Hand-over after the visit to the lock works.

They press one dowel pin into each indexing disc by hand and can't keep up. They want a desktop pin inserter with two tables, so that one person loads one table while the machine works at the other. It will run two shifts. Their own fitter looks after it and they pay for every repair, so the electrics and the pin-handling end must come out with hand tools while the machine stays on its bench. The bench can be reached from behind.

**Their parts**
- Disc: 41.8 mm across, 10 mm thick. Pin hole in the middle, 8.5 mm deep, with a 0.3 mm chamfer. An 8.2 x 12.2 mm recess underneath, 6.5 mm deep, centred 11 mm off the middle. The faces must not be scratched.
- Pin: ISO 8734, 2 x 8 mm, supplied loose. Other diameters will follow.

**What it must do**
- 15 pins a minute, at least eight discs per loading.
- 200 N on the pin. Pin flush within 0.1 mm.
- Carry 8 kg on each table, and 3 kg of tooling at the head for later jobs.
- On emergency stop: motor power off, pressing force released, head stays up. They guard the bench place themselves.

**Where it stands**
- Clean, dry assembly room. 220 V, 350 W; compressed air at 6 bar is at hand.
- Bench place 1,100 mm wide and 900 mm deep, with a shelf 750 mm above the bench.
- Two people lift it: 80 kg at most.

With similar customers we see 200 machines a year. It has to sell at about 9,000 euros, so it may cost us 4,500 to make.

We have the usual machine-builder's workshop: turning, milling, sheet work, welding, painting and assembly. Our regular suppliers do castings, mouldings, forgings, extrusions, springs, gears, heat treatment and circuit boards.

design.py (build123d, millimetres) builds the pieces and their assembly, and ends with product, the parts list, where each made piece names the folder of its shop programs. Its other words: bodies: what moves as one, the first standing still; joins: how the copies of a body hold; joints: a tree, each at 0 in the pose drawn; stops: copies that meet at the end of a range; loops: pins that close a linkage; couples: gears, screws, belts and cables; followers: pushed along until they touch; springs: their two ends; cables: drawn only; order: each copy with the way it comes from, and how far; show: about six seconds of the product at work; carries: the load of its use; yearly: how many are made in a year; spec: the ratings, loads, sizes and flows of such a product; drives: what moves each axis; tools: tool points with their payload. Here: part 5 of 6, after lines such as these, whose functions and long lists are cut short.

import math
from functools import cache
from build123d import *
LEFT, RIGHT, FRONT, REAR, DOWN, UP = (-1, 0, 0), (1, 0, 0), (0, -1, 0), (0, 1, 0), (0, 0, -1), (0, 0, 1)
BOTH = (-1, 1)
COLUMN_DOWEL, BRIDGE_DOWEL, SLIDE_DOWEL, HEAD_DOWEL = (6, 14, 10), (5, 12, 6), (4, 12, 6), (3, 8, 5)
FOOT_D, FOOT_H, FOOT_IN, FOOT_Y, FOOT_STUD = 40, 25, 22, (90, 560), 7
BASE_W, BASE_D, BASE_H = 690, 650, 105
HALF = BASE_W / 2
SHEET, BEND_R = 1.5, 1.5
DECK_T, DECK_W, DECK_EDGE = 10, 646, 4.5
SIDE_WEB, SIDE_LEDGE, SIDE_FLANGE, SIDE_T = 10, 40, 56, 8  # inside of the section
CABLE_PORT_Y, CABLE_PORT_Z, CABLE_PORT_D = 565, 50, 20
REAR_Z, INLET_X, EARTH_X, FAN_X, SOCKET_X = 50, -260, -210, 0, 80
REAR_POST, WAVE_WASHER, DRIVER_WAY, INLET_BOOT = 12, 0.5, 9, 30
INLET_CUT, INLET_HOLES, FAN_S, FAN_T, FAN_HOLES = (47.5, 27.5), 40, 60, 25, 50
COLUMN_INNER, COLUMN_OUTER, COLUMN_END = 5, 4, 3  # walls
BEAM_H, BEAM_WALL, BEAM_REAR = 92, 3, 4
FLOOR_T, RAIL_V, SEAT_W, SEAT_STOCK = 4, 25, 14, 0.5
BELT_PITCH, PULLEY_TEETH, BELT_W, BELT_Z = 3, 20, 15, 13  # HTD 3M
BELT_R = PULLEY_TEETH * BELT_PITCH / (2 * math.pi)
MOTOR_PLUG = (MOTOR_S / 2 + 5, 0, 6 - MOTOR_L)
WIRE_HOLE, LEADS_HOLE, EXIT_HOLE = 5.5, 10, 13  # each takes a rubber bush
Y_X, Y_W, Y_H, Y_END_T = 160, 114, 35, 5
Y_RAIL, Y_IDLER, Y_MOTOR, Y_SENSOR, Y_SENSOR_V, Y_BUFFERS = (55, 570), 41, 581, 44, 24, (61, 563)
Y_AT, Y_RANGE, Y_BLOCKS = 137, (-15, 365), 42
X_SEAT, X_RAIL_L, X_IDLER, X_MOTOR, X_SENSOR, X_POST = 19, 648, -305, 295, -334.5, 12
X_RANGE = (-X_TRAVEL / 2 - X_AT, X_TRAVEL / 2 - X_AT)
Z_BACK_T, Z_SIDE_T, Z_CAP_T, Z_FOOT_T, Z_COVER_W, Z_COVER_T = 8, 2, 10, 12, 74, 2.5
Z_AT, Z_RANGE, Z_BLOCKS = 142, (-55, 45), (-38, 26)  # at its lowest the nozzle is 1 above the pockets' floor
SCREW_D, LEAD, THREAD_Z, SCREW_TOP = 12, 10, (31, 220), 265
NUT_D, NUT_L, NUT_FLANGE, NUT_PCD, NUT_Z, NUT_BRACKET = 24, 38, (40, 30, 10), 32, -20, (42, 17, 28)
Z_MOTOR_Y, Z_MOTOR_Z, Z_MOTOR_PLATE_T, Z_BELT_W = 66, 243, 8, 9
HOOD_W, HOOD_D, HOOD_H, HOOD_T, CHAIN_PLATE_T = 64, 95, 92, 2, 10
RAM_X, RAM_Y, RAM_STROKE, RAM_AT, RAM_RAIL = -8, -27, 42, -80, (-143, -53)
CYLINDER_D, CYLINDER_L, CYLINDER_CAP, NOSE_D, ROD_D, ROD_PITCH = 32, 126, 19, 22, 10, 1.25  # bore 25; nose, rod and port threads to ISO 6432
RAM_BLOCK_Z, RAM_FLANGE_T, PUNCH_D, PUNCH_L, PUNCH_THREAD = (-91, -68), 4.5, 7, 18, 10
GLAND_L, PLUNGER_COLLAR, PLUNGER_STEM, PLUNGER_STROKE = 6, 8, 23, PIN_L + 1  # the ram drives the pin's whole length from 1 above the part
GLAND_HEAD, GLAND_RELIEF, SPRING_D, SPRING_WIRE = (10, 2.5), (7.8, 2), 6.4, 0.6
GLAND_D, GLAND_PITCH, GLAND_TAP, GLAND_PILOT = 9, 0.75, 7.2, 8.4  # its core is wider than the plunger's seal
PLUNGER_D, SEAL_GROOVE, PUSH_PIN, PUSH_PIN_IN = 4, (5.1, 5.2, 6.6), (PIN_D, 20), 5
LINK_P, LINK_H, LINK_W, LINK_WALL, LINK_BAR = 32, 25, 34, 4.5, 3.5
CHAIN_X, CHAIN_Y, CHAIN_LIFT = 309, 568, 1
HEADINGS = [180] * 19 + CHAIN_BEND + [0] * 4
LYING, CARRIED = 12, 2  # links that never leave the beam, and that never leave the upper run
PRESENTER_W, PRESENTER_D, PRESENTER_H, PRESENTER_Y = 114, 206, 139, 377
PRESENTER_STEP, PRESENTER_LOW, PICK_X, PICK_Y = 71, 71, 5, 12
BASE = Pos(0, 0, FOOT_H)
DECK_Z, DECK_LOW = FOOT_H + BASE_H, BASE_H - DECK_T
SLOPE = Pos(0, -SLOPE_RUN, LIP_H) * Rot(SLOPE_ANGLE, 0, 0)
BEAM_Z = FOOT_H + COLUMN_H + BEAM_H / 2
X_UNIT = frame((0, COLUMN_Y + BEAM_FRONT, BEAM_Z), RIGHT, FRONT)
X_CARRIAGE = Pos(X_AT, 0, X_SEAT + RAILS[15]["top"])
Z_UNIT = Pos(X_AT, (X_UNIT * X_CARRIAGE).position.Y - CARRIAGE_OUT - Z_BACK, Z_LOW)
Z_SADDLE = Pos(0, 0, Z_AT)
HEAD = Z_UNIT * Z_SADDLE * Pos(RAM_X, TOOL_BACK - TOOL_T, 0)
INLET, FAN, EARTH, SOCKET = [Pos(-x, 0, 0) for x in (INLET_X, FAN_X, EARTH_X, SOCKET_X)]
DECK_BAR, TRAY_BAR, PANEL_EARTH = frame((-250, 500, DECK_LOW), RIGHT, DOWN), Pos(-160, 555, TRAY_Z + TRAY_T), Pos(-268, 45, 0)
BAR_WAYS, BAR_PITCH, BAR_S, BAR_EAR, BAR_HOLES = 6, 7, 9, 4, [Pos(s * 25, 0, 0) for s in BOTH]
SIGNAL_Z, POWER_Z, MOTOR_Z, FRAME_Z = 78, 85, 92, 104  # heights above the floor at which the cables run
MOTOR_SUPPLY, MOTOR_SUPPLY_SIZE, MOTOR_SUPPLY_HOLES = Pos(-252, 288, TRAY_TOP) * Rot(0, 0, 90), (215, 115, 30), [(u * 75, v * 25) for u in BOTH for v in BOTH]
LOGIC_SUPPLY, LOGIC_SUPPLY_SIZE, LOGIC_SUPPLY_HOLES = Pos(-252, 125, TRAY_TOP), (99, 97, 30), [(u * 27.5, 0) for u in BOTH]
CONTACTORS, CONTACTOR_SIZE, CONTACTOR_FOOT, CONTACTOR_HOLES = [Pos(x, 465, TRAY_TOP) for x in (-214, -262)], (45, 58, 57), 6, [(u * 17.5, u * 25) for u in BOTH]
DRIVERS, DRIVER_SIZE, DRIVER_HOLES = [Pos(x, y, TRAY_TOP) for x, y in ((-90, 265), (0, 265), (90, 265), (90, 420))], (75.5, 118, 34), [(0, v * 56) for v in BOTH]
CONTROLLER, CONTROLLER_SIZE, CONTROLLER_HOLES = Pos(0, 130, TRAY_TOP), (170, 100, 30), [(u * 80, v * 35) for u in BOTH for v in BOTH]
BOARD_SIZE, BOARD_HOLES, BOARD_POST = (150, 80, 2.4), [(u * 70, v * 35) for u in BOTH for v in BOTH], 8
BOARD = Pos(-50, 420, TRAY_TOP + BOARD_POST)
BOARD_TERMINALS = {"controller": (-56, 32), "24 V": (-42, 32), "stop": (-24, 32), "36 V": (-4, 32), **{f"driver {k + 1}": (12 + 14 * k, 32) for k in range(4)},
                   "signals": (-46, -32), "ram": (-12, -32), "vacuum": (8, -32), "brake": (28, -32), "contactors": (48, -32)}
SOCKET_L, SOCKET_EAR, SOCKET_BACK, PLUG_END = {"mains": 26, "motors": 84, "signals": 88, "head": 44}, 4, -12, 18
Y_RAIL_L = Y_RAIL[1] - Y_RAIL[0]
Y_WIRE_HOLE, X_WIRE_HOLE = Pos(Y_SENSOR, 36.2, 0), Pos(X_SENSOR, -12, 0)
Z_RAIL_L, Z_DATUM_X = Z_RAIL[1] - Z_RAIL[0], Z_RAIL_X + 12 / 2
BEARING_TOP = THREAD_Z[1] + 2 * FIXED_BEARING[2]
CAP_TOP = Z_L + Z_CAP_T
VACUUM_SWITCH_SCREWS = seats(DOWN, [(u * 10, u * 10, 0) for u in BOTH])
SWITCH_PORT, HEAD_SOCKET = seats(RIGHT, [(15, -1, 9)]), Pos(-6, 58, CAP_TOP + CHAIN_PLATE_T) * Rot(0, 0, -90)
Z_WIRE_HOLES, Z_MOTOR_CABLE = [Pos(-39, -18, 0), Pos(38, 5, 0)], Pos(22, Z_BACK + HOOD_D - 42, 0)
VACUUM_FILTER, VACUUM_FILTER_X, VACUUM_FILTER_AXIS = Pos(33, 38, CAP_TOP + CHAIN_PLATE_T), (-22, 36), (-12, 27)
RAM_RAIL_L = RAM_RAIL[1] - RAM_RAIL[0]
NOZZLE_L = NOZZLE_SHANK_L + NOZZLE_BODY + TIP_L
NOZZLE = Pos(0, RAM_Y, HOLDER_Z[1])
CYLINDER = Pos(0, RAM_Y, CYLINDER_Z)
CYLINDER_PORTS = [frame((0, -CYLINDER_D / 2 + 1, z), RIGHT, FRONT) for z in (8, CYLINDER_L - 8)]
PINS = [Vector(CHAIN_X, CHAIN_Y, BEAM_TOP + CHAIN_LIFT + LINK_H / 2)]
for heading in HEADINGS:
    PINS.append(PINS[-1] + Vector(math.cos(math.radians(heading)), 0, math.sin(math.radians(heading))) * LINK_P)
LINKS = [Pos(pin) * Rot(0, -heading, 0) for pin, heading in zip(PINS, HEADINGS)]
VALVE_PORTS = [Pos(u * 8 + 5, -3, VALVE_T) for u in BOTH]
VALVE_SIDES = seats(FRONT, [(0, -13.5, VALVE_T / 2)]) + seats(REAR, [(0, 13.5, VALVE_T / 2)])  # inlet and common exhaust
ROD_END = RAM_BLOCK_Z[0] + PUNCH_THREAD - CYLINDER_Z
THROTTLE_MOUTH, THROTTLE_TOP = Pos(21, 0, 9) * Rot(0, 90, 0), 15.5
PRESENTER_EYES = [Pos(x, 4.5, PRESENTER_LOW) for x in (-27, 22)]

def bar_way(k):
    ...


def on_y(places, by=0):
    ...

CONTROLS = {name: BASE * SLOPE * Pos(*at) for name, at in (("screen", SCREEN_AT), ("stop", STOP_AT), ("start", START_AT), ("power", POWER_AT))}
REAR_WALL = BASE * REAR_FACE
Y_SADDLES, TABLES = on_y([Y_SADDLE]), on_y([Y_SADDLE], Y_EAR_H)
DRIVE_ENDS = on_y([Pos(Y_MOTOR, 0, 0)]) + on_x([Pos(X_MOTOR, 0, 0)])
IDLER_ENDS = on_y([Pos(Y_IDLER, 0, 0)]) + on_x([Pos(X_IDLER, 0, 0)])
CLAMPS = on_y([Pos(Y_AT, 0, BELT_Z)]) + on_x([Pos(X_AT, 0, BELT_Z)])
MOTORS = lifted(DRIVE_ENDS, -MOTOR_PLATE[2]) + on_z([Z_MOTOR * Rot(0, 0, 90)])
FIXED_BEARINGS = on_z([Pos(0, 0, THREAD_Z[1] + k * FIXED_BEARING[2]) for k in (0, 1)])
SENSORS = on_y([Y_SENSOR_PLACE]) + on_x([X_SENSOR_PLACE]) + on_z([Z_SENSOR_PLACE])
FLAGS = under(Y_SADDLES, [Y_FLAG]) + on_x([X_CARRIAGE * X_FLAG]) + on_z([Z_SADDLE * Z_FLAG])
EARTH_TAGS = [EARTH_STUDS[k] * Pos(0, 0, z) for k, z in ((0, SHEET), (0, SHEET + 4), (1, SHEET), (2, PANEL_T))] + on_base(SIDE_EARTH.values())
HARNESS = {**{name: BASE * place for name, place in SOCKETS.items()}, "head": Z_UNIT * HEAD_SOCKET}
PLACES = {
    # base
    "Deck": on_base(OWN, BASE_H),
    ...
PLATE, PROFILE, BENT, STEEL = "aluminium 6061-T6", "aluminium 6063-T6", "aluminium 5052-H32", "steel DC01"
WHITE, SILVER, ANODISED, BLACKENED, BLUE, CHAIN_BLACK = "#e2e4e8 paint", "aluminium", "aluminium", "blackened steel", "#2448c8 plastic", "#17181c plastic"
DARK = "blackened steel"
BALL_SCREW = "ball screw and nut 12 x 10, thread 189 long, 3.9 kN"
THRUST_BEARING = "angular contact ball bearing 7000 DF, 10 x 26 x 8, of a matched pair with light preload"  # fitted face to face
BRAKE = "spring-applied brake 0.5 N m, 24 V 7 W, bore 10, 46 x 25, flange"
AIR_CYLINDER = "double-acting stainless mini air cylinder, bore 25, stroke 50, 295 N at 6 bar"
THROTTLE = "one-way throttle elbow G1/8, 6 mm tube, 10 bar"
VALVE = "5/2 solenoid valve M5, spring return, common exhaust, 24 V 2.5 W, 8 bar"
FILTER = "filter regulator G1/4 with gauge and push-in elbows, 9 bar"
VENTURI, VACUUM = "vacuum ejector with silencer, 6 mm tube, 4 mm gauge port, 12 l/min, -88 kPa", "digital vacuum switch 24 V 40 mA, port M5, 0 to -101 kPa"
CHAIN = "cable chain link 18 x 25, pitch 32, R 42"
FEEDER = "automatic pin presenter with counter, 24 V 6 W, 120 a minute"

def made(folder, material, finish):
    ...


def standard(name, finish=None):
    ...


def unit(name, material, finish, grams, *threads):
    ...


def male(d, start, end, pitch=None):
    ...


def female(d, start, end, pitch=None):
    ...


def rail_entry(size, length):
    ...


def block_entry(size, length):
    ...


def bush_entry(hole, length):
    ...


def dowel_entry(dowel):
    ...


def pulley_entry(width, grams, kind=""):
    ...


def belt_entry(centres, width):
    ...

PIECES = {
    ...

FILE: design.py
    "Y stop screw": standard("ISO4762 M4x14"),
    "Y rail": rail_entry(12, Y_RAIL_L),
    "Y rail screw": standard("ISO4762 M3x10"),
    "Y rail block": block_entry(12, Y_RAIL_L),
    "Y belt": belt_entry(Y_MOTOR - Y_IDLER, BELT_W),
    "Y belt block": made("y_belt_block", PLATE, ANODISED),
    "Y saddle": made("y_saddle", PLATE, ANODISED),
    "Y saddle screw": standard("ISO4762 M3x8"),
    "Y cover": made("y_cover", PROFILE, WHITE),
    "Y end plate": made("y_end_plate", PLATE, WHITE),
    "Y end screw": standard("ISO7380 M4x12", "zinc steel"),
    "Y cover screw": standard("ISO7380 M3x12", "zinc steel"),
    "Table plate": made("table_plate", PLATE, ANODISED),
    "Table screw": standard("ISO4762 M5x12"),
    "Nest dowel": standard("ISO2338 6x12"),
    "Nest": made("nest", "phenolic laminate", "#e0b260 plastic"),
    "Nest screw": standard("ISO4762 M5x10"),
    "Left column": made("left_column", PROFILE, WHITE),
    "Right column": made("right_column", PROFILE, WHITE),
    "Column screw": standard("ISO4762 M6x14"),
    "Column dowel": dowel_entry(COLUMN_DOWEL),
    "Left end block": made("left_end_block", PLATE, WHITE),
    "Right end block": made("right_end_block", PLATE, WHITE),
    "End block screw": standard("ISO4762 M5x30"),
    "End block dowel": dowel_entry(BRIDGE_DOWEL),
    "Beam": made("beam", PROFILE, SILVER),
    "Beam screw": standard("ISO4762 M5x35"),
    "Beam dowel": dowel_entry(BRIDGE_DOWEL),
    "Hatch": made("hatch", STEEL, WHITE),
    "Hatch screw": standard("ISO7380 M3x8", "zinc steel"),
    "X rail": rail_entry(15, X_RAIL_L),
    "X rail screw": standard("ISO4762 M3x12"),
    "X rail block": block_entry(15, X_RAIL_L),
    "X belt": belt_entry(X_MOTOR - X_IDLER, BELT_W),
    "X belt block": made("x_belt_block", PLATE, ANODISED),
    "X carriage": made("x_carriage", PLATE, ANODISED),
    "X carriage screw": standard("ISO4762 M3x8"),
    "X cover": made("x_cover", PROFILE, SILVER),
    "X cover screw": standard("ISO7380 M3x8", "zinc steel"),
    "Z housing": made("z_housing", PROFILE, SILVER),
    "Z housing screw": standard("ISO4762 M4x10"),
    "Z housing dowel": dowel_entry(SLIDE_DOWEL),
    "Z rail": rail_entry(12, Z_RAIL_L),
    "Z rail screw": standard("ISO4762 M3x10"),
    "Z rail block": block_entry(12, Z_RAIL_L),
    "Ball screw": unit(BALL_SCREW, "bearing steel", "bright steel", 205, male(SCREW_D, (0, 0, THREAD_Z[0]), (0, 0, THREAD_Z[1]), LEAD), male(10, (0, 0, BEARING_TOP), (0, 0, BEARING_TOP + 8), 1)),
    "Ball nut": unit(BALL_SCREW, "bearing steel", "grey steel", 135, female(SCREW_D, (0, 0, -NUT_FLANGE[2]), (0, 0, NUT_L - NUT_FLANGE[2]), LEAD)),
    "Nut bracket": made("nut_bracket", PLATE, ANODISED),
    "Ball nut screw": standard("ISO4762 M4x16"),
    "Bearing block": made("bearing_block", PLATE, ANODISED),
    "Bearing block screw": standard("ISO4762 M4x10"),
    "Thrust inner ring": unit(THRUST_BEARING, "bearing steel", "ground steel", 6),
    "Thrust outer ring": unit(THRUST_BEARING, "bearing steel", "ground steel", 14),
    "Bearing cap": made("bearing_cap", "stainless steel 304", "bright steel"),
    "Bearing cap screw": standard("ISO4762 M3x10"),
    "Bearing nut": unit("bearing lock nut M10 x 1", "steel", BLACKENED, 6, female(10, (0, 0, 0), (0, 0, 7), 1)),
    "Floating inner ring": standard("BEARING 608"),
    "Floating outer ring": standard("BEARING 608"),
    "Brake": unit(BRAKE, "steel", "zinc steel", 200),
    "Brake disc": unit(BRAKE, "steel", "black steel", 15),
    "Brake screw": standard("ISO4762 M3x30"),
    "Z foot": made("z_foot", PLATE, SILVER),
    "Z foot screw": standard("ISO4762 M4x16"),
    "Z cap": made("z_cap", PLATE, SILVER),
    "Z cap screw": standard("ISO4762 M4x14"),
    "Z saddle": made("z_saddle", PLATE, ANODISED),
    "Z saddle screw": standard("ISO4762 M3x8"),
    "Nut bracket screw": standard("ISO4762 M4x10"),
    "Z cover": made("z_cover", BENT, SILVER),
    "Z cover screw": standard("ISO7380 M3x8", "zinc steel"),
    "Z cover sunk screw": standard("ISO10642 M3x8", "zinc steel"),
    "Z motor plate": made("z_motor_plate", PLATE, ANODISED),
    "Z motor plate screw": standard("ISO4762 M4x16"),
    "Z motor screw": standard("ISO4762 M4x20"),
    "Z motor nut": standard("ISO4032 M4"),
    "Z pulley": pulley_entry(Z_BELT_W, 11),
    "Ball screw pulley": pulley_entry(Z_BELT_W, 9, ", without flanges"),
    "Z belt": belt_entry(Z_MOTOR_Y, Z_BELT_W),
    "Motor hood": made("motor_hood", PROFILE, SILVER),
    "Hood screw": standard("ISO7380 M3x6", "zinc steel"),
    "Chain plate": made("chain_plate", PLATE, SILVER),
    "Chain plate screw": standard("ISO4762 M4x14"),
    "Chain link": unit(CHAIN, "PA6-GF30", CHAIN_BLACK, 11),
    "Chain fixed end": unit("cable chain end bracket 18 x 25, with holes", "PA6-GF30", CHAIN_BLACK, 7),
    "Chain moving end": unit("cable chain end bracket 18 x 25, with pins", "PA6-GF30", CHAIN_BLACK, 7),
    "Cable tie": {**unit("nylon cable tie 2.5 x 200, trimmed", "PA6", "white plastic", 0.3), "flexible": True},
    "Chain screw": standard("ISO4762 M3x8"),
    "Cable grip": unit("slit strain relief block for cable chain 18 x 25", "rubber", "black rubber", 2.4),
    "Deck bush": bush_entry(WIRE_HOLE, DECK_T + FLOOR_T),
    "Lead bush": bush_entry(WIRE_HOLE, FLOOR_T),
    "Column bush": bush_entry(LEADS_HOLE, COLUMN_OUTER),
    "Beam bush": bush_entry(EXIT_HOLE, BEAM_WALL),
    "Side bush": bush_entry(CABLE_PORT_D, SIDE_WEB + COLUMN_INNER),
    "Cap bush": bush_entry(WIRE_HOLE, Z_CAP_T),
    "Hood bush": bush_entry(LEADS_HOLE, CHAIN_PLATE_T),
    "Tool plate": made("tool_plate", PLATE, SILVER),
    "Tool plate screw": standard("ISO4762 M4x14"),
    "Tool plate dowel": dowel_entry(HEAD_DOWEL),
    "Head dowel": dowel_entry(HEAD_DOWEL),
    "Cylinder bracket": made("cylinder_bracket", PLATE, ANODISED),
    "Bracket screw": standard("ISO4762 M4x14"),
    "Cylinder": unit(AIR_CYLINDER, "aluminium", "aluminium", 200, male(NOSE_D, (0, 0, 0), (0, 0, -18), 1.5), *[female(9.73, p.position, (p * Pos(0, 0, -5)).position, 0.907) for p in CYLINDER_PORTS]),
    "Piston rod": unit(AIR_CYLINDER, "stainless steel", "chrome", 110, male(ROD_D, (0, 0, ROD_END), (0, 0, ROD_END + 22), ROD_PITCH)),
    "Cylinder nut": unit("cylinder nose nut M22 x 1.5", "steel", "grey steel", 15, female(NOSE_D, (0, 0, 0), (0, 0, 8), 1.5)),
    "Rod nut": standard("ISO4035 M10x1.25"),
    "Throttle": unit(THROTTLE, "PBT", "black plastic", 14, male(9.73, (0, 0, 0), (0, 0, -4), 0.907), female(4, (0, 0, THROTTLE_TOP), (0, 0, THROTTLE_TOP - 3), 0.5)),
    "Throttle needle": unit(THROTTLE, "brass", "nickel", 4, male(4, (0, 0, 0), (0, 0, -3), 0.5)),
    "Throttle collar": unit(THROTTLE, "acetal (POM)", BLUE, 0.3),
    "Ram rail": rail_entry(15, RAM_RAIL_L),
    "Ram rail screw": standard("ISO4762 M3x12"),
    "Ram rail block": block_entry(15, RAM_RAIL_L),
    "Ram block": {**made("ram_block", "steel C45", "grey steel"), "threads": [female(ROD_D, (0, 0, RAM_BLOCK_Z[1] - RAM_AT), (0, 0, RAM_BLOCK_Z[0] - RAM_AT), ROD_PITCH)]},
    "Ram block screw": standard("ISO4762 M3x8"),
    "Punch": {**made("punch", "steel C45", "grey steel"), "threads": [male(ROD_D, (0, 0, 0), (0, 0, PUNCH_THREAD), ROD_PITCH)]},
    "Depth stop": made("depth_stop", "brass C360", "brass"),
    "Depth stop screw": standard("ISO4762 M4x16"),
    "Nozzle holder": made("nozzle_holder", PLATE, ANODISED),
    "Holder screw": standard("ISO4762 M5x14"),
    "Nozzle": {**made("nozzle", "steel C45", DARK), "threads": [female(GLAND_D, (0, 0, 0), (0, 0, -GLAND_TAP), GLAND_PITCH)]},
    "Nozzle tip": made("nozzle_tip", "tool steel O1", "ground steel"),
    "Nozzle screw": standard("ISO4762 M4x6"),
    "Nozzle gland": {**made("nozzle_gland", "brass C360", "brass"), "threads": [male(GLAND_D, (0, 0, -GLAND_RELIEF[1]), (0, 0, -GLAND_L), GLAND_PITCH)]},
    "Plunger": made("plunger", "stainless steel 303", "bright steel"),
    "Push pin": unit(f"hardened needle roller {PUSH_PIN[0]} x {PUSH_PIN[1]}, flat ends, 60 HRC", "bearing steel", "ground steel", 0.5),
    "Plunger seal": standard("ORING 5x1"),
    "Plunger spring": made("plunger_spring", "spring steel", "bright steel"),
    "Nozzle elbow": unit("miniature push-in elbow M5 for 6 mm vacuum tube", "PBT", "black plastic", 4, male(5, (0, 0, 0), (0, 0, -4))),
    "Vacuum switch": unit(VACUUM, "PBT", "black plastic", 40, *[female(m, p.position, (p * Pos(0, 0, -5)).position) for m, places in ((3, VACUUM_SWITCH_SCREWS), (5, SWITCH_PORT)) for p in places]),
    "Vacuum switch display": unit(VACUUM, "PC", "white plastic", 0.06),
    "Vacuum switch screw": standard("ISO4762 M3x10"),
    "Switch fitting": unit("push-in fitting M5, 4 mm vacuum tube", "brass", "nickel", 3, male(5, (0, 0, 0), (0, 0, -4))),
    "Ejector": unit(VENTURI, "PBT", "black plastic", 10),
    "Ejector silencer": unit(VENTURI, "PP", "white plastic", 2),
    "Ejector collar": unit(VENTURI, "acetal (POM)", BLUE, 0.3),
    "Vacuum filter": unit("in-line vacuum filter on a clip, 6 mm tube, 30 um", "PC", "white plastic", 9),
    "Ejector screw": standard("ISO7380 M3x8"),
    "Valve": unit(VALVE, "aluminium", "aluminium", 70, *[female(5, p.position, (p * Pos(0, 0, -5)).position) for p in VALVE_PORTS + VALVE_SIDES]),
    "Valve coil": unit(VALVE, "PA6", "black plastic", 50),
    "Valve screw": standard("ISO4762 M3x25"),
    "Valve plug": unit("screw plug M5 with seal", "brass", "nickel", 1.5, male(5, (0, 0, 0), (0, 0, -4))),
    "Exhaust silencer": unit("flat sintered exhaust silencer M5", "brass", "brass", 1.5, male(5, (0, 0, 0), (0, 0, -4))),
    "Push-in fitting": unit("push-in fitting M5, 6 mm tube, 10 bar", "brass", BLUE, 4, male(5, (0, 0, 0), (0, 0, -4))),
    "Regulator bracket": made("regulator_bracket", STEEL, "black paint"),
    "Regulator screw": standard("ISO7380 M4x6"),
    "Regulator": unit(FILTER, "aluminium", "black paint", 240, male(30, (0, 0, 0), (0, 0, 10), 1.5), female(32, (0, 0, -42), (0, 0, -36), 1.5)),
    "Filter bowl": unit(FILTER, "PC", "clear", 18, male(32, (0, 0, 0), (0, 0, 6), 1.5)),
    "Regulator collar": unit(FILTER, "acetal (POM)", BLUE, 0.3),
    "Regulator nut": unit("ring nut M30 x 1.5", "acetal (POM)", "#d8202c plastic", 3, female(30, (0, 0, 0), (0, 0, 6), 1.5)),
    "Presenter seat": made("presenter_seat", PLATE, SILVER),
    "Seat screw": standard("ISO4762 M4x16"),
    "Presenter frame": unit(FEEDER, "steel", "#202226 paint", 1100),
    "Presenter body": unit(FEEDER, "aluminium", SILVER, 1700, *[female(3, p.position, (p * Pos(0, 0, -6)).position) for p in PRESENTER_EYES]),
    "Presenter lid": unit(FEEDER, "stainless steel", "#6a6b70 paint", 60),
    "Presenter rail": unit(FEEDER, "stainless steel", "#77787a paint", 120),
    "Presenter counter": unit(FEEDER, "PC", "#2458b0 plastic", 1.2),
    "Presenter display": unit(FEEDER, "PC", "dark grey plastic", 0.6),
    "Presenter eye": unit(FEEDER, "PC", "#2458b0 plastic", 0.7, male(3, (0, 0, 2), (0, 0, -5))),
    "Presenter screw": standard("ISO4762 M4x10"),
}


def named(*names, share=(0, 1)):
    """The copies of these pieces, or the k-th of n equal shares of each."""
    k, n = share
    return [f"{name}-{i + 1}" for name in names for i in range(len(PLACES[name]) * k // n, len(PLACES[name]) * (k + 1) // n)]


def place_of(copy):
    name, _, number = copy.rpartition("-")
    return PLACES[name][int(number) - 1]


def point(place, *at):
    return [round(v, 3) for v in (place * Pos(*at)).position]


def way_of(place, way=UP):
    return [round(b - a, 4) for a, b in zip(place.position, (place * Pos(way)).position)]


BELT_AXES = ["Y1", "Y2", "X"]
LINK_BODY = ["frame"] * LYING + [f"link {k + 1}" for k in range(LYING, len(LINKS) - CARRIED)] + ["X carriage"] * CARRIED
SWINGING = range(LYING, len(LINKS) - CARRIED)


def carried(k):
    """What each of the three belt slides carries alike."""
    return named("Belt jaw", "Jaw screw", "Belt block screw", share=(k, 3)) + named("Home flag", "Flag screw", share=(k, 4))


# Each belt runs with its pulleys; it is listed with the body that carries them
BODIES = {"frame": ["Deck-1"]}
for k in (0, 1):
    BODIES[f"{BELT_AXES[k]} table"] = carried(k) + named("Y rail block", "Y belt block", "Y saddle", "Y saddle screw", "Table plate", "Table screw", "Nest dowel", "Nest", "Nest screw", share=(k, 2))
BODIES["X carriage"] = carried(2) + named("Motor", "Home sensor", "Sensor screw", "Buffer", "Harness screw", share=(3, 4)) + named("Chain link")[-CARRIED:] + named("Chain screw", "Lead bush", "Cable grip", share=(1, 2)) + named(
    "X rail block", "X belt block", "X carriage", "X carriage screw", "Z housing", "Z housing screw", "Z rail", "Z rail screw", "Bearing block", "Bearing block screw", "Thrust outer ring", "Bearing cap",
    "Bearing cap screw", "Floating outer ring", "Brake", "Brake screw", "Z foot", "Z foot screw", "Z cap", "Z cap screw", "Z cover", "Z cover screw", "Z motor plate", "Z motor plate screw", "Z motor screw",
    "Z motor nut", "Z belt", "Motor hood", "Hood screw", "Chain plate", "Chain plate screw", "Chain moving end", "Vacuum switch", "Vacuum switch display", "Vacuum switch screw", "Ejector",
    "Ejector silencer", "Ejector collar", "Vacuum filter", "Ejector screw", "Cable tie", "Cap bush", "Hood bush", "Z housing dowel", "Z cover sunk screw", "Lower buffer post", "Upper buffer post",
    "Switch fitting", "Head socket", "Head plug")
BODIES["Z slide"] = named("Home flag", "Flag screw", share=(3, 4)) + named(
    "Z rail block", "Ball nut", "Nut bracket", "Ball nut screw", "Z saddle", "Z saddle screw", "Nut bracket screw", "Tool plate", "Tool plate screw", "Cylinder bracket", "Bracket screw", "Cylinder",
    "Cylinder nut", "Throttle", "Throttle needle", "Throttle collar", "Ram rail", "Ram rail screw", "Depth stop", "Depth stop screw", "Nozzle holder", "Holder screw", "Nozzle",
    "Nozzle tip", "Nozzle screw", "Nozzle gland", "Plunger spring", "Nozzle elbow", "Tool plate dowel", "Head dowel")
BODIES["ram"] = named("Piston rod", "Rod nut", "Ram rail block", "Ram block", "Ram block screw", "Punch")
BODIES["plunger"] = named("Plunger", "Plunger seal", "Push pin")
for k, axis in enumerate(BELT_AXES):
    BODIES[f"{axis} rotor"] = [f"Rotor-{k + 1}", f"Pulley-{k + 1}", f"Pulley screw-{k + 1}"]
    BODIES[f"{axis} idler"] = named("Idler pulley", share=(k, 3))
BODIES["Z rotor"] = ["Rotor-4", "Z pulley-1", "Pulley screw-4"]
BODIES["Z screw"] = named("Ball screw", "Thrust inner ring", "Bearing nut", "Floating inner ring", "Brake disc", "Ball screw pulley") + ["Pulley screw-5"]
BODIES.update({LINK_BODY[k]: [f"Chain link-{k + 1}"] for k in SWINGING})

DOWELLED = {"Y housing dowel": ["Deck"], "Column dowel": ["Left side", "Right side"], "End block dowel": ["Left column", "Right column"], "Beam dowel": ["Beam"],
            "Z housing dowel": ["X carriage"], "Tool plate dowel": ["Z saddle"], "Head dowel": ["Tool plate"]}
# The pulleys' set screws, the gland and all screws of moving bodies go in with removable thread locker; they are listed as plain threads
JOINS = [
    *[[cheek, "Console-1", "weld"] for cheek in named("Cheek")],  # TIG, dressed flush
    *[[copy, sheet, "press"] for copy, sheet in zip(named("Earth stud"), ("Rear cover-1", "Console-1", "Bottom panel-1"))],
    *[[f"{name} plug-1", f"{name} socket-1", "snap"] for name in ("Mains", "Motor", "Signal", "Head")],
    *[[copy, holder, "press"] for name, holders in DOWELLED.items() for k, holder in enumerate(named(*holders)) for copy in named(name, share=(k, len(holders)))],
    *[[copy, f"Table plate-{k + 1}", "press"] for k in range(2) for copy in named("Nest dowel", share=(k, 2))],
    *[[tie, link, "tie"] for tie, link in zip(named("Cable tie"), named("Chain link")[-CARRIED:])],
    # The rubber bushes are a few tenths larger than their holes; drawn as squeezed
    *[[copy, wall, "press"] for copy, wall in zip(named("Deck bush", "Lead bush", "Column bush", "Beam bush", "Side bush", "Cap bush", "Hood bush"),
                                                  ("Deck-1", "Deck-1", "Beam-1", "Z housing-1", "Right column-1", "Beam-1", "Right side-1", "Z cap-1", "Z cap-1", "Chain plate-1"))],
    *[[copy, end, "snap"] for copy, end in zip(named("Cable grip"), named("Chain fixed end", "Chain moving end"))],
    ["Nozzle tip-1", "Nozzle-1", "press"],
    ["Push pin-1", "Plunger-1", "glue"],  # retaining compound
    ["Presenter lid-1", "Presenter body-1", "rests"],
    ["Floating inner ring-1", "Ball screw-1", "press"],  # the bought screw's journal is ground k5; drawn at its nominal size
    ["Chain link-1", "Chain fixed end-1", "snap"], [f"Chain link-{len(LINKS)}", "Chain moving end-1", "snap"],
    *[[f"Chain link-{k + 1}", f"Chain link-{k}", "snap"] for k in range(1, len(LINKS)) if LINK_BODY[k] == LINK_BODY[k - 1]],
]


def slide(name, on, moves, place, axis, span):
    return {"name": name, "type": "slide", "on": on, "moves": moves, "at": point(place), "axis": list(axis), "range": list(span)}


def spindle(name, on, place):
    return {"name": name, "type": "hinge", "on": on, "moves": name, "at": point(place), "axis": way_of(place)}


def chain_bends(x):
    """The bend at each pin when the carriage has gone x: the loop rolls on by half as much."""
    whole, part = divmod(x / (2 * LINK_P), 1)
    table = HEADINGS + [0] * len(HEADINGS)
    now = [(1 - part) * table[k + int(whole)] + part * table[k + int(whole) + 1] for k in range(len(LINKS))]
    return {k: now[k - 1] - now[k] for k in SWINGING}


JOINTS = [
    *[slide(BELT_AXES[k], "frame", f"{BELT_AXES[k]} table", Y_SADDLES[k], REAR, Y_RANGE) for k in (0, 1)],
    slide("X", "frame", "X carriage", X_UNIT * X_CARRIAGE, RIGHT, X_RANGE),
    slide("Z", "X carriage", "Z slide", Z_UNIT * Z_SADDLE, UP, Z_RANGE),
    slide("ram", "Z slide", "ram", HEAD * CYLINDER, DOWN, (0, RAM_STROKE)),
    slide("plunger", "Z slide", "plunger", HEAD * NOZZLE, DOWN, (0, PLUNGER_STROKE)),
    *[spindle(f"{axis} rotor", "frame", MOTORS[k]) for k, axis in enumerate(BELT_AXES)],
    *[spindle(f"{axis} idler", "frame", IDLER_ENDS[k] * Pos(0, 0, BELT_Z)) for k, axis in enumerate(BELT_AXES)],
    spindle("Z rotor", "X carriage", MOTORS[3]), spindle("Z screw", "X carriage", FIXED_BEARINGS[1]),
    *[{"name": LINK_BODY[k], "type": "hinge", "on": LINK_BODY[k - 1], "moves": LINK_BODY[k], "at": point(Pos(PINS[k])), "axis": list(REAR), "range": [-1 - bend, 45 - bend], "limp": True} for k, bend in chain_bends(0).items()],
]

BELTS, BELT_BLOCKS = named("Y belt", "X belt"), named("Y belt block", "X belt block")
PER_TURN = PULLEY_TEETH * BELT_PITCH
COUPLES = [
    *[{"follows": f"{axis} rotor", "drive": axis, "ratio": -360 / PER_TURN, "between": [f"Pulley-{k + 1}", BELT_BLOCKS[k]], "belt": BELTS[k]} for k, axis in enumerate(BELT_AXES)],
    *[{"follows": f"{axis} idler", "drive": f"{axis} rotor", "between": [f"Idler pulley-{k + 1}", f"Pulley-{k + 1}"], "belt": BELTS[k]} for k, axis in enumerate(BELT_AXES)],
    {"follows": "Z screw", "drive": "Z", "ratio": -360 / LEAD, "between": ["Ball screw-1", "Ball nut-1"], "unit": True},
    {"follows": "Z rotor", "drive": "Z screw", "between": ["Z pulley-1", "Ball screw pulley-1"], "belt": "Z belt-1"},
]

# Half of the holding torque is taken as rated, and the ball screw is 90 % efficient. The ram is rated at 5 bar, and peaks at 6.
# Z presses at rest; at top speed (1800 rpm) a fifth of its peak is left, 135 N for 49 N of weight. One rating stands for both
TORQUE = 1200
BELT_PULL, SCREW_PUSH = TORQUE / BELT_R, TORQUE * 2 * math.pi * 0.9 / LEAD
DRIVES = [
    *[{"joint": axis, "by": [f"Motor-{k + 1}", f"Rotor-{k + 1}"], "rated": int(BELT_PULL / 2), "peak": int(BELT_PULL), "speed": 600} for k, axis in enumerate(BELT_AXES)],
    {"joint": "Z", "by": ["Motor-4", "Rotor-4"], "rated": int(SCREW_PUSH / 2), "peak": int(SCREW_PUSH), "speed": 300, "brake": True},
    {"joint": "ram", "by": ["Cylinder-1", "Piston rod-1"], "rated": 245, "peak": 295, "speed": 250},
]


# Order of assembly
def put(copies, way, travel=60):
    return {"put": [copies] if isinstance(copies, str) else copies, "from": list(way), "travel": travel}


def first(copies):
    return {"put": [copies] if isinstance(copies, str) else copies}


def drive(copies, travel=40):
    """Screws, nuts and rings come along their own axes; those that point one way go in one step."""
    ways = {}
    for copy in named(copies) if isinstance(copies, str) else copies:
        ways.setdefault(tuple(round(v, 3) + 0 for v in way_of(place_of(copy))), []).append(copy)
    return [put(group, way, travel) for way, group in ways.items()]


def group(name, steps, way=None, travel=None, path=None):
    return [{"group": name, "steps": steps}, {"put": [f"@{name}"], "path": path} if path else put(f"@{name}", way, travel)]


def belt_drive(k):
    """Motor, idler, belt and clamp of a belt slide."""
    axis, front = BELT_AXES[k], way_of(DRIVE_ENDS[k])
    back, mine = [-v for v in front], lambda *names: named(*names, share=(k, 3))
    return [
        *group(f"{axis} motor", [first([f"Motor-{k + 1}", f"Rotor-{k + 1}"]), put(mine("Pulley"), front), *drive([f"Pulley screw-{k + 1}"]), put(mine("Motor plate"), front), *drive(mine("Motor screw"), 70)], back, 120),
        # The idler lies loose while the belt goes round both wheels, so that no flange has to be passed taut; its stud then pins it
        put(mine("Idler shim"), front), put(mine("Idler pulley", "Idler hub"), front), {"put": [BELTS[k]], "in_place": "wound"}, put(mine("Idler stud"), front), *drive(mine("Idler nut"), 80),
        *drive(mine("Motor plate screw"), 80),  # the motor is drawn back in its slots to tighten the belt
        put(BELT_BLOCKS[k], front), {"put": mine("Belt jaw"), "path": [way_of(CLAMPS[k], (0, -3, 0)), [60 * v for v in front]]}, *drive(mine("Jaw screw"), 60),
    ]


def sensor(k):
    return [put(f"Home sensor-{k + 1}", way_of(SENSORS[k])), *drive(named("Sensor screw", share=(k, 4)))]


def flag(k):
    return [put(f"Home flag-{k + 1}", way_of(FLAGS[k], LEFT), 20), *drive(named("Flag screw", share=(k, 4)), 20)]


def y_unit(k):
    mine = lambda *names: named(*names, share=(k, 2))
    blocks, plates = mine("Y rail block"), mine("Y end plate")
    return group(f"{BELT_AXES[k]} unit", [
        first(mine("Y housing")), put(mine("Y rail"), UP), *drive(mine("Y rail screw")), put(blocks[1::2], FRONT, 200), put(blocks[::2], FRONT, 120), *belt_drive(k), *sensor(k),
        *[step for j, stop in enumerate(mine("Y stop")) for step in group(stop, [first(stop), *drive([f"Buffer-{2 * k + j + 1}"])], UP, 40)], *drive(mine("Y stop screw")),
        *group(f"{BELT_AXES[k]} saddle", [first(mine("Y saddle")), *flag(k)], UP, 60), *drive(mine("Y saddle screw") + named("Belt block screw", share=(k, 3))),
        put(plates[0], FRONT), put(plates[1], REAR), *drive(mine("Y end screw")), put(mine("Y cover"), UP), *drive(mine("Y cover screw")),
        put(mine("Table plate"), UP), *drive(mine("Table screw", "Nest dowel")),
    ], UP, 120) + drive(mine("Y housing screw"))


OUT_OF_SLOPE, INTO_SLOPE = way_of(SLOPE), way_of(SLOPE, DOWN)
ORDER = [
    first("Deck-1"), put(named("Left side", "Right side", "Stiffener"), DOWN), *drive(named("Deck screw", "Stiffener screw"), 110), *drive(named("Y housing dowel", "Column dowel")),
    *drive("Front post washer"), *drive("Front post"),
    *group("console", [
        first("Console-1"), put("Earth stud-2", OUT_OF_SLOPE), put("Cheek-1", LEFT), put("Cheek-2", RIGHT),
        *drive(["Earth tag-3"], 20), *drive(["Earth nut-3"], 20),
        put(named("Screen bezel", "Screen"), OUT_OF_SLOPE), put(named("Start button", "Start cap"), OUT_OF_SLOPE), put(named("Power switch", "Power lens"), OUT_OF_SLOPE), put("Stop button-1", OUT_OF_SLOPE),
        put(named("Screen nut", "Start nut", "Power nut", "Stop contacts"), INTO_SLOPE, 35),
    ], FRONT, 120),
    *drive("Console screw"), *drive(["Earth bar-1"], 110), *drive(named("Earth bar screw", share=(0, 2)), 110), *drive(named("Earth tag")[4:]), *drive("Earth screw"),
    *y_unit(0), *y_unit(1), put("Presenter seat-1", UP), *drive(named("Seat screw", "Deck bush"), 110),
    put("Left column-1", LEFT), put("Right column-1", RIGHT), *drive(named("Column screw", "Column bush", "End block dowel"), 60), {"put": ["Side bush-1"], "path": [[-70, 0, 0], [0, 0, -90]]},
    *group("beam", [
        first("Beam-1"), put("Lead bush-1", FRONT), {"put": ["Beam bush-1"], "path": [[0, 0, -8], [40, 0, 0]]}, *drive("Beam dowel"), *belt_drive(2),
        put(named("X rail"), FRONT), *drive("X rail screw"), put(named("X rail block")[1::2], RIGHT, 520), put(named("X rail block")[::2], LEFT, 160), *sensor(2),
        *group("X carriage", [first("X carriage-1"), *flag(2)], FRONT, 60), *drive(named("X carriage screw") + named("Belt block screw", share=(2, 3))),
        *[step for k, (block, way) in enumerate(zip(named("Left end block", "Right end block"), (LEFT, RIGHT)))
          for step in group(block, [first(block), *drive([f"X buffer post-{k + 1}"]), *drive([f"Buffer-{k + 5}"])], way, 60)],
        *drive("Beam screw"), put(named("Hatch"), REAR), *drive("Hatch screw"), put("X cover-1", FRONT), *drive("X cover screw"),
    ], UP, 60),
    *drive("End block screw", 110), *drive("Z housing dowel"),
    put("Z housing-1", FRONT), {"put": ["Lead bush-2"], "path": [[-10, 0, 0], [0, -70, 0]]}, *drive("Z housing screw", 70), put(named("Z rail"), FRONT), *drive("Z rail screw"),
    *group("ball screw", [
        first(named("Ball screw", "Ball nut")), put("Nut bracket-1", UP, 160), put("Bearing block-1", UP), put(["Thrust inner ring-1", "Thrust outer ring-1"], UP),
        put(["Thrust inner ring-2", "Thrust outer ring-2"], UP), put("Bearing cap-1", UP), *drive(named("Bearing cap screw", "Bearing nut")), put("Ball screw pulley-1", UP), *drive(["Pulley screw-5"], 20),
    ], path=[[0, -1, 0], [0, 0, 280]]),
    *drive("Bearing block screw"), put(named("Z rail block")[::2], DOWN, 130), put(named("Z rail block")[1::2], UP, 140), *sensor(3),
    *group("Z saddle", [first("Z saddle-1"), *flag(3), *drive("Tool plate dowel")], FRONT, 40), *drive(named("Z saddle screw", "Nut bracket screw")),
    *drive("Ball nut screw", 130),  # tightened with the slide run up to the bearings
    *group("Z foot", [first("Z foot-1"), put(named("Floating inner ring", "Floating outer ring"), UP), put(named("Brake", "Brake disc"), UP), *drive(named("Brake screw", "Lower buffer post")), *drive(["Buffer-7"])], DOWN, 40), *drive("Z foot screw"),
    *group("Z motor", [first(["Motor-4", "Rotor-4"]), put("Z pulley-1", UP), *drive(["Pulley screw-4"], 20), put("Z motor plate-1", UP), *drive("Z motor screw"), *drive("Z motor nut", 60)], REAR, 120),
    *drive("Z motor plate screw", 70),
    {"put": ["Z belt-1"], "in_place": "wound"},  # round the motor's pulley first, then down over the screw's, which has no flanges; the motor's slots tighten it
    put("Motor hood-1", REAR, 110), *drive("Hood screw"),
    *group("Z cap", [first("Z cap-1"), *drive("Cap bush"), put(named("Vacuum switch", "Vacuum switch display"), UP), *drive(named("Vacuum switch screw", "Switch fitting", "Upper buffer post")), *drive(["Buffer-8"])], UP, 50), *drive("Z cap screw"),
    put(named("Ejector", "Ejector silencer", "Ejector collar"), UP), *group("chain plate", [first("Chain plate-1"), *drive("Hood bush")], UP, 40), *drive("Chain plate screw"),
    put("Head socket-1", UP), *drive(named("Harness screw", share=(3, 4))), put("Head plug-1", RIGHT, 12), put("Vacuum filter-1", UP), *drive("Ejector screw"), put("Z cover-1", FRONT), *drive(named("Z cover screw", "Z cover sunk screw")),
    *group("head", [
        first("Tool plate-1"), *drive("Head dowel"), put("Ram rail-1", FRONT), *drive("Ram rail screw"), put("Cylinder bracket-1", FRONT), *drive("Bracket screw"),
        put(named("Cylinder", "Piston rod"), UP), put("Cylinder nut-1", DOWN), put("Rod nut-1", DOWN), put("Ram rail block-1", DOWN, 130),
        {"put": ["Ram block-1"], "path": [[0, 0, -20], [0, -40, 0]]}, *drive("Ram block screw"), put("Punch-1", DOWN),
        put("Nozzle holder-1", FRONT), *drive("Holder screw"), put("Depth stop-1", FRONT), *drive("Depth stop screw"),
        *group("nozzle", [first("Nozzle-1"), put("Nozzle tip-1", DOWN), put("Plunger spring-1", UP), *group("plunger", [first("Plunger-1"), put("Plunger seal-1", DOWN), put("Push pin-1", DOWN)], UP, 70), put("Nozzle gland-1", UP), *drive("Nozzle elbow")], DOWN, 60),
        *drive("Nozzle screw"), *[put(named("Throttle", "Throttle needle", "Throttle collar", share=(k, 2)), FRONT) for k in (0, 1)],
    ], FRONT, 40),
    *drive("Tool plate screw"),
    put(named("Chain fixed end", "Chain moving end"), UP), *drive("Chain screw"), *[put(link, LEFT, 30) for link in named("Chain link")[:LYING] + named("Chain link")[:-CARRIED - 1:-1]],
    *[{"put": [f"Chain link-{k + 1}"], "in_place": "opened"} for k in SWINGING],  # snapped together like the others
    put(named("Cable grip"), UP, 30), {"put": named("Cable tie"), "in_place": "tied"},
    put("Regulator bracket-1", RIGHT), *drive("Regulator screw"), {"put": named("Regulator", "Filter bowl", "Regulator collar"), "path": [[0, 0, -46], [60, 0, 0]]}, put("Regulator nut-1", UP),
    *[put(named("Valve", "Valve coil", share=(k, 2)), RIGHT) for k in (0, 1)], *drive(named("Valve screw", "Valve plug", "Exhaust silencer", "Push-in fitting")),
    *group("bottom panel", [first("Bottom panel-1"), put("Earth stud-3", DOWN), *drive(["Earth tag-4"]), *drive(["Earth nut-4"])], DOWN, 40), *drive(named("Panel screw", "Foot")),
    # The tray is wired on the bench, slid in from the rear and plugged up; the Y motors' screws are reached from there too
    *group("tray", [
        first("Tray-1"), put([*named("Motor supply", "Logic supply", "Contactor", "Driver", "Controller", "Board post", "Mains socket", "Motor socket", "Signal socket"), "Earth bar-2"], UP),
        *drive(named("Motor supply screw", "Logic supply screw", "Contactor screw", "Unit screw") + named("Harness screw")[:6] + named("Earth bar screw", share=(1, 2)), 70), put("Interface board-1", UP), *drive("Board screw"),
    ], REAR, 600),
    *drive("Rear post washer"), *drive(named("Rear post", "Tray post")), put(named("Mains plug", "Motor plug", "Signal plug"), REAR, 110),
    *group("rear cover", [
        first("Rear cover-1"), put(["Earth stud-1", *named("Inlet", "Presenter socket")], REAR), put(["Fan-1", "Earth tag-1"], FRONT),
        *drive(named("Inlet screw", "Fan screw")), *drive(["Earth nut-1", *named("Inlet nut", "Fan nut", "Socket nut")]), *drive(["Earth tag-2"]), *drive(["Earth nut-2"]),
    ], REAR, 60),
    *drive("Rear screw"),
    put(named("Presenter frame", "Presenter body", "Presenter lid", "Presenter rail", "Presenter counter", "Presenter display", "Presenter eye"), UP, 20), *drive("Presenter screw", 20), put("Presenter plug-1", REAR), put(named("Nest"), UP), *drive("Nest screw"),
]


def traverse(start, end, **others):
    """X goes from start to end; the chain rolls link by link."""
    step = 2 * LINK_P
    stops = sorted([x for x in range(0, int(X_RANGE[1]), step) if min(start, end) < x < max(start, end)], reverse=end < start) + [end]
    rest, moves = chain_bends(0), []
    for before, x in zip([start] + stops, stops):
        share = (x - start) / (end - start)
        bends = {LINK_BODY[k]: round(bend - rest[k], 3) for k, bend in list(chain_bends(x).items())[1:-1]}
        moves.append({"move": {"X": x, **{name: a + (b - a) * share for name, (a, b) in others.items()}, **bends}, "seconds": round(abs(x - before) / 300, 2), "steady": True})
    return moves


def dip(z, *then):
    return [{"move": {"Z": z}, "seconds": 0.25}, *then, {"move": {"Z": 15}, "seconds": 0.25}]


TIP = HEAD * NOZZLE * Pos(0, 0, -NOZZLE_L)
AT_PICK, AT_LEFT, AT_RIGHT, UNDER_RAM = PICK_X - round(TIP.position.X), -Y_X - round(TIP.position.X), Y_X - round(TIP.position.X), round(TIP.position.Y) - Y_AT
TO_PICK, TO_PRESS = -28, -49
PRESS = [{"move": {"ram": RAM_STROKE}, "seconds": 0.25}, {"move": {"ram": 0}, "seconds": 0.25}]
SHOW = [
    *traverse(0, AT_PICK, Y1=(0, UNDER_RAM), Z=(0, 15)), *dip(TO_PICK), *traverse(AT_PICK, AT_LEFT), *dip(TO_PRESS, *PRESS),
    *traverse(AT_LEFT, AT_PICK, Y2=(0, UNDER_RAM)), *dip(TO_PICK), *traverse(AT_PICK, AT_RIGHT, Y1=(UNDER_RAM, 0)), *dip(TO_PRESS, *PRESS),
    *traverse(AT_RIGHT, 0, Y2=(UNDER_RAM, 0), Z=(15, 0)),
]

# Cables and tubes: stretches of (body, point, direction)
def on(body, *points):
    return [(body, Vector(p)) for p in points]


def laid(d, corners):
    """Straight runs, with bends of three diameters' radius; tighter where two corners lie close together."""
    ways = [(b - a).normalized() for (_, a), (_, b) in zip(corners, corners[1:])]
    run = [(*corners[0], ways[0])]
    for (_, before), (body, p), (_, after), a, b in zip(corners, corners[1:], corners[2:], ways, ways[1:]):
        share = (0.98 if before is corners[0][1] else 0.49, 0.98 if after is corners[-1][1] else 0.49)
        reach = min(3.1 * d * math.tan(math.radians(a.get_angle(b)) / 2), share[0] * (p - before).length, share[1] * (after - p).length)
        run += [(body, p - a * reach, a), (body, p + b * reach, b)]
    return run + [(*corners[-1], ways[-1])]


def hung(start, points, end):
    """A free loop that leaves along start and arrives along end."""
    ways = [(b - p).normalized() + (p - a).normalized() for (_, a), (_, p), (_, b) in zip(points, points[1:], points[2:])]
    return [(*p, Vector(way).normalized()) for p, way in zip(points, [start, *ways, end])]


def in_chain(y, up):
    return [(body, (link * Pos(LINK_P / 2, y - CHAIN_Y, -up)).position, Vector(way_of(link, RIGHT))) for body, link in zip(LINK_BODY, LINKS)]


def cable(d, through, finish="black rubber"):
    return {"d": d, "finish": finish, "through": [[body, [round(v, 2) for v in p], [round(v, 3) for v in way]] for body, p, way in through]}


def wire(d, *corners, finish="black rubber"):
    return cable(d, laid(d, on("frame", *corners)), finish)


def raised(terminal, z):
    """From a terminal straight up to the height at which its cable runs."""
    return [terminal, (*terminal[:2], z)]


def at_board(name, z=None):
    x, y, low = point(BASE * BOARD, *BOARD_TERMINALS[name], BOARD_SIZE[2] + 4)
    out = y + math.copysign(26, BOARD_TERMINALS[name][1])
    return [(x, y, low), (x, out, low)] + [(x, out, z)] * bool(z)


def at_console(name, depth, across=0):
    return [tuple(point(CONTROLS[name], across, 0, -depth - more)) for more in (0, 16)]


def at_controller(x, side, z=SIGNAL_Z):
    return raised(point(BASE * CONTROLLER, x, side * 45, 16), z)


def at_driver(k, y, z):
    return raised(point(BASE * DRIVERS[k], 31, y, 18), z)


def at_supply(place, size, y):
    return [point(BASE * place, size[0] / 2 + out, y, 18) for out in (-7.5, 16)]


def at_contactor(k, x, end, z=40):
    return [point(BASE * CONTACTORS[k], x, end * out, z) for out in (21, 39)]


def at_bar(place, k, side):
    return [point(BASE * place, bar_way(k), side * out, BAR_S / 2) for out in (BAR_S / 2, 22)]


def at_socket(name, x, z=None):
    mouth, out = [point(HARNESS[name], x, SOCKET_BACK - more, 7) for more in (0, 24)]
    return [mouth, out] + [(*out[:2], z)] * bool(z)


def at_plug(name, x, z=None):
    mouth, out = [point(HARNESS[name], x, PLUG_END + more, 8) for more in (0, 22)]
    return [mouth, out] + [(*out[:2], z)] * bool(z)


def from_plug(name, x, y):
    """Up to the deck, forward past the Y motor, and to the right, where the tray is bare."""
    *start, top = at_plug(name, x, FRAME_Z)
    return [*start, top, (top[0], y, FRAME_Z), (215, y, FRAME_Z)]


def to_front(k):
    """The k-th lead from the signal plug to the console's end of the base."""
    x, y = 250 + 5 * k, 495 + 4 * k
    return [*from_plug("signals", 5 * k - 40, y), (x, y, FRAME_Z), (x, 440, POWER_Z), (x, 66 - 2 * k, POWER_Z)]


def up_column(d, y, z, top):
    """From the base through the side's port and up the right column."""
    x, port_y, port_z = HALF + COLUMN_INNER + (6.6 if d > 4 else 1.8), CABLE_PORT_Y + y, FOOT_H + CABLE_PORT_Z + z
    return [(HALF - 70, port_y, port_z), (x, port_y, port_z), (x, port_y, port_z + 60), (x, top[0], top[1] - 70), (x, *top)]


def to_head(d, start, port, hole, lane):
    """On through the beam's top and along the chain."""
    (x, y), z = hole, BEAM_Z + 12
    exit_z = PINS[0].Z + lane[1]
    return laid(d, on("frame", *start, *up_column(d, *port, (y, z)), (x, y, z), (x, y, exit_z), (CHAIN_X + 2, lane[0], exit_z))) + in_chain(*lane)


def chain_mouth(lane):
    return PINS[-1].X + 22, lane[0], PINS[-1].Z - lane[1]


def head_tube(valve_loop, lane, loop, end, way):
    """From a valve, in a loop beside the column, along the chain, and in a free loop to the head."""
    mouth = (CHAIN_X + 30, lane[0], PINS[0].Z + lane[1])
    return cable(6, hung(RIGHT, on("frame", *valve_loop, mouth), LEFT) + in_chain(*lane) + hung(RIGHT, on("X carriage", chain_mouth(lane), *loop) + end, way), "clear")


EARTHED = "#9cc020 plastic"
SUPPLY_36, SUPPLY_24 = (MOTOR_SUPPLY, MOTOR_SUPPLY_SIZE), (LOGIC_SUPPLY, LOGIC_SUPPLY_SIZE)
MAINS_TABS, EARTH_TAB = [point(REAR_WALL * INLET, x, 0, -INLET_BOOT) for x in (6, -12)]
EARTH_IN, EARTH_OUT = point(EARTH_TAGS[0], 0, -4.5, 1.3), point(EARTH_TAGS[1], 0, 4.5, 1.3)
CONSOLE_TAG, PANEL_TAG, LEFT_TAG, RIGHT_TAG = [[point(tag, 4.5, 0, 1.3), point(tag, 16, 0, 12)] for tag in EARTH_TAGS[2:]]
Z_HOLES = [point(Z_UNIT * hole, 0, 0, CAP_TOP)[:2] for hole in Z_WIRE_HOLES]
Z_MOTOR_HOLE, Z_MOTOR_PLUG = point(Z_UNIT * Z_MOTOR_CABLE)[:2], point(MOTORS[3], *MOTOR_PLUG)
FILTER_ENDS = [point(Z_UNIT * VACUUM_FILTER, x, *VACUUM_FILTER_AXIS) for x in VACUUM_FILTER_X]

# Mains, 220 V 2 A, in sheathed cable: fused and switched inlet, mains plug, then to the logic supply, and through two contactors in series to the motor supply.
# Earth, one lead to a terminal: inlet, rear cover, the deck's bar; from that to console, bottom panel, both sides and, by the mains plug, the tray's bar and both supplies.
# 36 V 9.7 A, motor supply: to the interface board, which has a 5 A fuse and a terminal for each of the four drivers (4.2 A),
#   and from each by the motor plug and a four-core cable to its motor (2.8 A): Y1 and Y2 in the base, X up the right column, Z on through the chain and the head plug.
# 24 V 3.2 A, logic supply: through the power switch to the interface board and the controller, which feeds screen, fan, presenter,
#   start button, the four home sensors and the vacuum switch, all by the signal plug, and gives step and direction to the drivers.
# Stop button: one break contact feeds the board's four outputs; opening it drops both contactors, returns the ram and closes the brake.
#   The other goes to the controller, which closes the contactors again only after a reset, and only if both their mirror contacts show them open.
# Interface board: outputs, from the controller's signals: ram valve, vacuum valve (0.1 A each), Z brake (0.3 A), contactors (0.25 A).
# Air, 6 bar: regulator to both valves; ram valve to both ends of the cylinder; vacuum valve to the ejector, which draws on the nozzle through a filter.
#   The vacuum switch is on the ejector's second port, and is set to 50 kPa. Each valve vents through a silencer; the vacuum valve's second outlet is plugged.
CABLES = [
    # on the tray: mains and earth
    wire(5, *at_socket("mains", -8, 76), (-214, 519, 76), at_contactor(0, 0, 1)[0]),
    wire(5, *at_contactor(0, 0, -1), *at_contactor(1, 0, -1)[::-1]),
    wire(5, *at_contactor(1, 0, 1), (-297, 504, 76), (-297, 440, 76), *at_supply(*SUPPLY_36, 45)[::-1]),
    wire(5, *at_socket("mains", 0), (-178, 519, 43), (-178, 165, 54), at_supply(*SUPPLY_24, 40)[0]),
    wire(2.5, at_socket("mains", 8)[0], (-222, 533, 43), *at_bar(TRAY_BAR, 0, -1)[::-1], finish=EARTHED),
    wire(2.5, *at_bar(TRAY_BAR, 1, -1), (-170.5, 150, 54), at_supply(*SUPPLY_24, 25)[0], finish=EARTHED),
    wire(2.5, *at_bar(TRAY_BAR, 2, -1), (-163.5, 420, 45), (-250, 420, 45), *at_supply(*SUPPLY_36, 25)[::-1], finish=EARTHED),
    # 36 V, and the motors
    wire(5, *at_supply(*SUPPLY_36, -40), (-150, 411.5, 54), (-150, 478, 50), *at_board("36 V")[::-1]),
    *[wire(4, *at_board(f"driver {k + 1}", POWER_Z), *at_driver(k, 35, POWER_Z)[::-1]) for k in range(4)],
    *[wire(3, *at_controller(-45 + 15 * k, 1), *at_driver(k, -35, SIGNAL_Z)[::-1]) for k in range(4)],
    *[wire(5, *at_driver(k, 5, MOTOR_Z), *at_socket("motors", 20 * k - 30, MOTOR_Z)[::-1]) for k in range(4)],
    # 24 V, and the signals
    wire(4, at_supply(*SUPPLY_24, -35)[0], (-140, 90, 54), (-140, 503, 43), (22, 503, 43), at_socket("signals", -40)[0]),
    *[wire(d, *at_board(name, POWER_Z), *at_socket("signals", 7 * k - 32, POWER_Z)[::-1]) for k, (name, d) in enumerate((("24 V", 4), ("stop", 4), ("ram", 3), ("vacuum", 3), ("brake", 3)))],
    wire(4, *at_board("controller", POWER_Z), *at_controller(-55, 1, POWER_Z)[::-1]),
    wire(4, *at_controller(20, 1), *at_board("signals", SIGNAL_Z)[::-1]),
    *[wire(7, *at_controller(45 + 15 * k, 1, POWER_Z), *at_socket("signals", 14 + 16 * k, POWER_Z)[::-1]) for k in (0, 1)],
    wire(3, *at_board("contactors"), (-2, 345, 42), (-157, 345, 42), (-157, 455, 60), point(BASE * CONTACTORS[0], CONTACTOR_SIZE[0] / 2, -10, 24)),
    wire(4, *at_contactor(0, -10, -1, 24), *at_contactor(1, 10, -1, 24)[::-1]),
    wire(3, point(BASE * CONTACTORS[0], CONTACTOR_SIZE[0] / 2, 10, 24), (-146, 475, 60), (-146, 194, 60), (-110, 194, 60), (-95, 194, SIGNAL_Z), *at_controller(-65, 1)[::-1]),
    # in the base: the leads to the rear cover have slack to lay it down
    wire(5, MAINS_TABS, (MAINS_TABS[0], 570, MAINS_TABS[2]), (-312, 570, 75), (-312, 606, 44), (-234, 606, 44), at_plug("mains", -4)[0]),
    wire(2.5, EARTH_TAB, (EARTH_TAB[0], 600, EARTH_TAB[2]), (EARTH_IN[0], 620, 100), (*EARTH_IN[:2], 100), EARTH_IN, finish=EARTHED),
    *[wire(2.5, *at_bar(DECK_BAR, k, side), *way, finish=EARTHED) for k, (side, way) in enumerate((
        (-1, [(-290, 535, 104), *LEFT_TAG[::-1]]),
        (1, [(-316, 450, 100), (-316, 110, 100), (-290, 55, 60), *PANEL_TAG[::-1]]),
        (1, [(-310, 445, 100), (-310, 110, 100), (-280, 60, 100), (90, 45, 70), *CONSOLE_TAG[::-1]]),
        (-1, [(-222, 570, 100), *at_plug("mains", 8, 100)[::-1]]),
        (-1, [(-200, 560, 104), (-200, 612, 56), (*EARTH_OUT[:2], 50), EARTH_OUT]),
        (1, [(-210, 478, 110), (280, 478, 110), (305, 520, 104), *RIGHT_TAG[::-1]])))],
    *[wire(d, *to_front(k), *at_console(name, depth, across)[::-1]) for k, (d, name, depth, across) in enumerate(((4, "stop", 41.5, -7), (3, "stop", 41.5, 7), (3, "start", 32, 0), (4, "screen", 22, 0), (4, "power", 28, 0)))],
    *[wire(3, *to_front(5 + k), (x, Y_SENSOR, POWER_Z), (x, Y_SENSOR, DECK_Z + 7), (x + 4, Y_SENSOR, DECK_Z + 14), (x + 4, Y_SENSOR, DECK_Z + 22)) for k, x in enumerate(p.position.X for p in on_y([Y_WIRE_HOLE]))],
    *[wire(5, *at_plug("motors", 20 * k - 30, plug[2] + 6), (s * 118, 600, plug[2] + 6), (s * 118, 636, plug[2]), (plug[0], 636, plug[2]), plug) for k, s in enumerate(BOTH) for plug in [point(MOTORS[k], *MOTOR_PLUG)]],
    wire(3, *at_plug("signals", -4, 95), (58, 560, 95), (15, 560, 95), (15, BASE_D - SHEET - FAN_T, 95)),
    wire(4, *at_plug("signals", 2, 90), (64, 555, 90), (SOCKET_X + 12, 555, 80), (SOCKET_X, 610, FOOT_H + REAR_Z), point(REAR_WALL * SOCKET, 0, 0, -12)),
    cable(3.5, hung(REAR, on("frame", (45, PRESENTER_Y + PRESENTER_D, 185), (70, 612, 188), (124, 622, 204), (146, 622, 224), (167, 622, 204), (164, 624, 180), (130, 634, 173), (92, 665, 160), (SOCKET_X, 712, 110),
                             (SOCKET_X, 704, 78), point(REAR_WALL * SOCKET, 0, 0, 32)), FRONT)),
    # up the right column
    wire(5, *from_plug("motors", 10, 525), *up_column(5, 3, -4.5, (point(MOTORS[2], *MOTOR_PLUG)[1] - 2, BEAM_Z)), point(MOTORS[2], *MOTOR_PLUG)),
    wire(3, *from_plug("signals", 12, 530), *up_column(3, 7, 0.5, (590, BEAM_Z + 33)), (200, 590, BEAM_Z + 33), (X_SENSOR, 590, BEAM_Z - 12), (X_SENSOR, 538, BEAM_Z - 12), (X_SENSOR, 524, BEAM_Z - 17)),
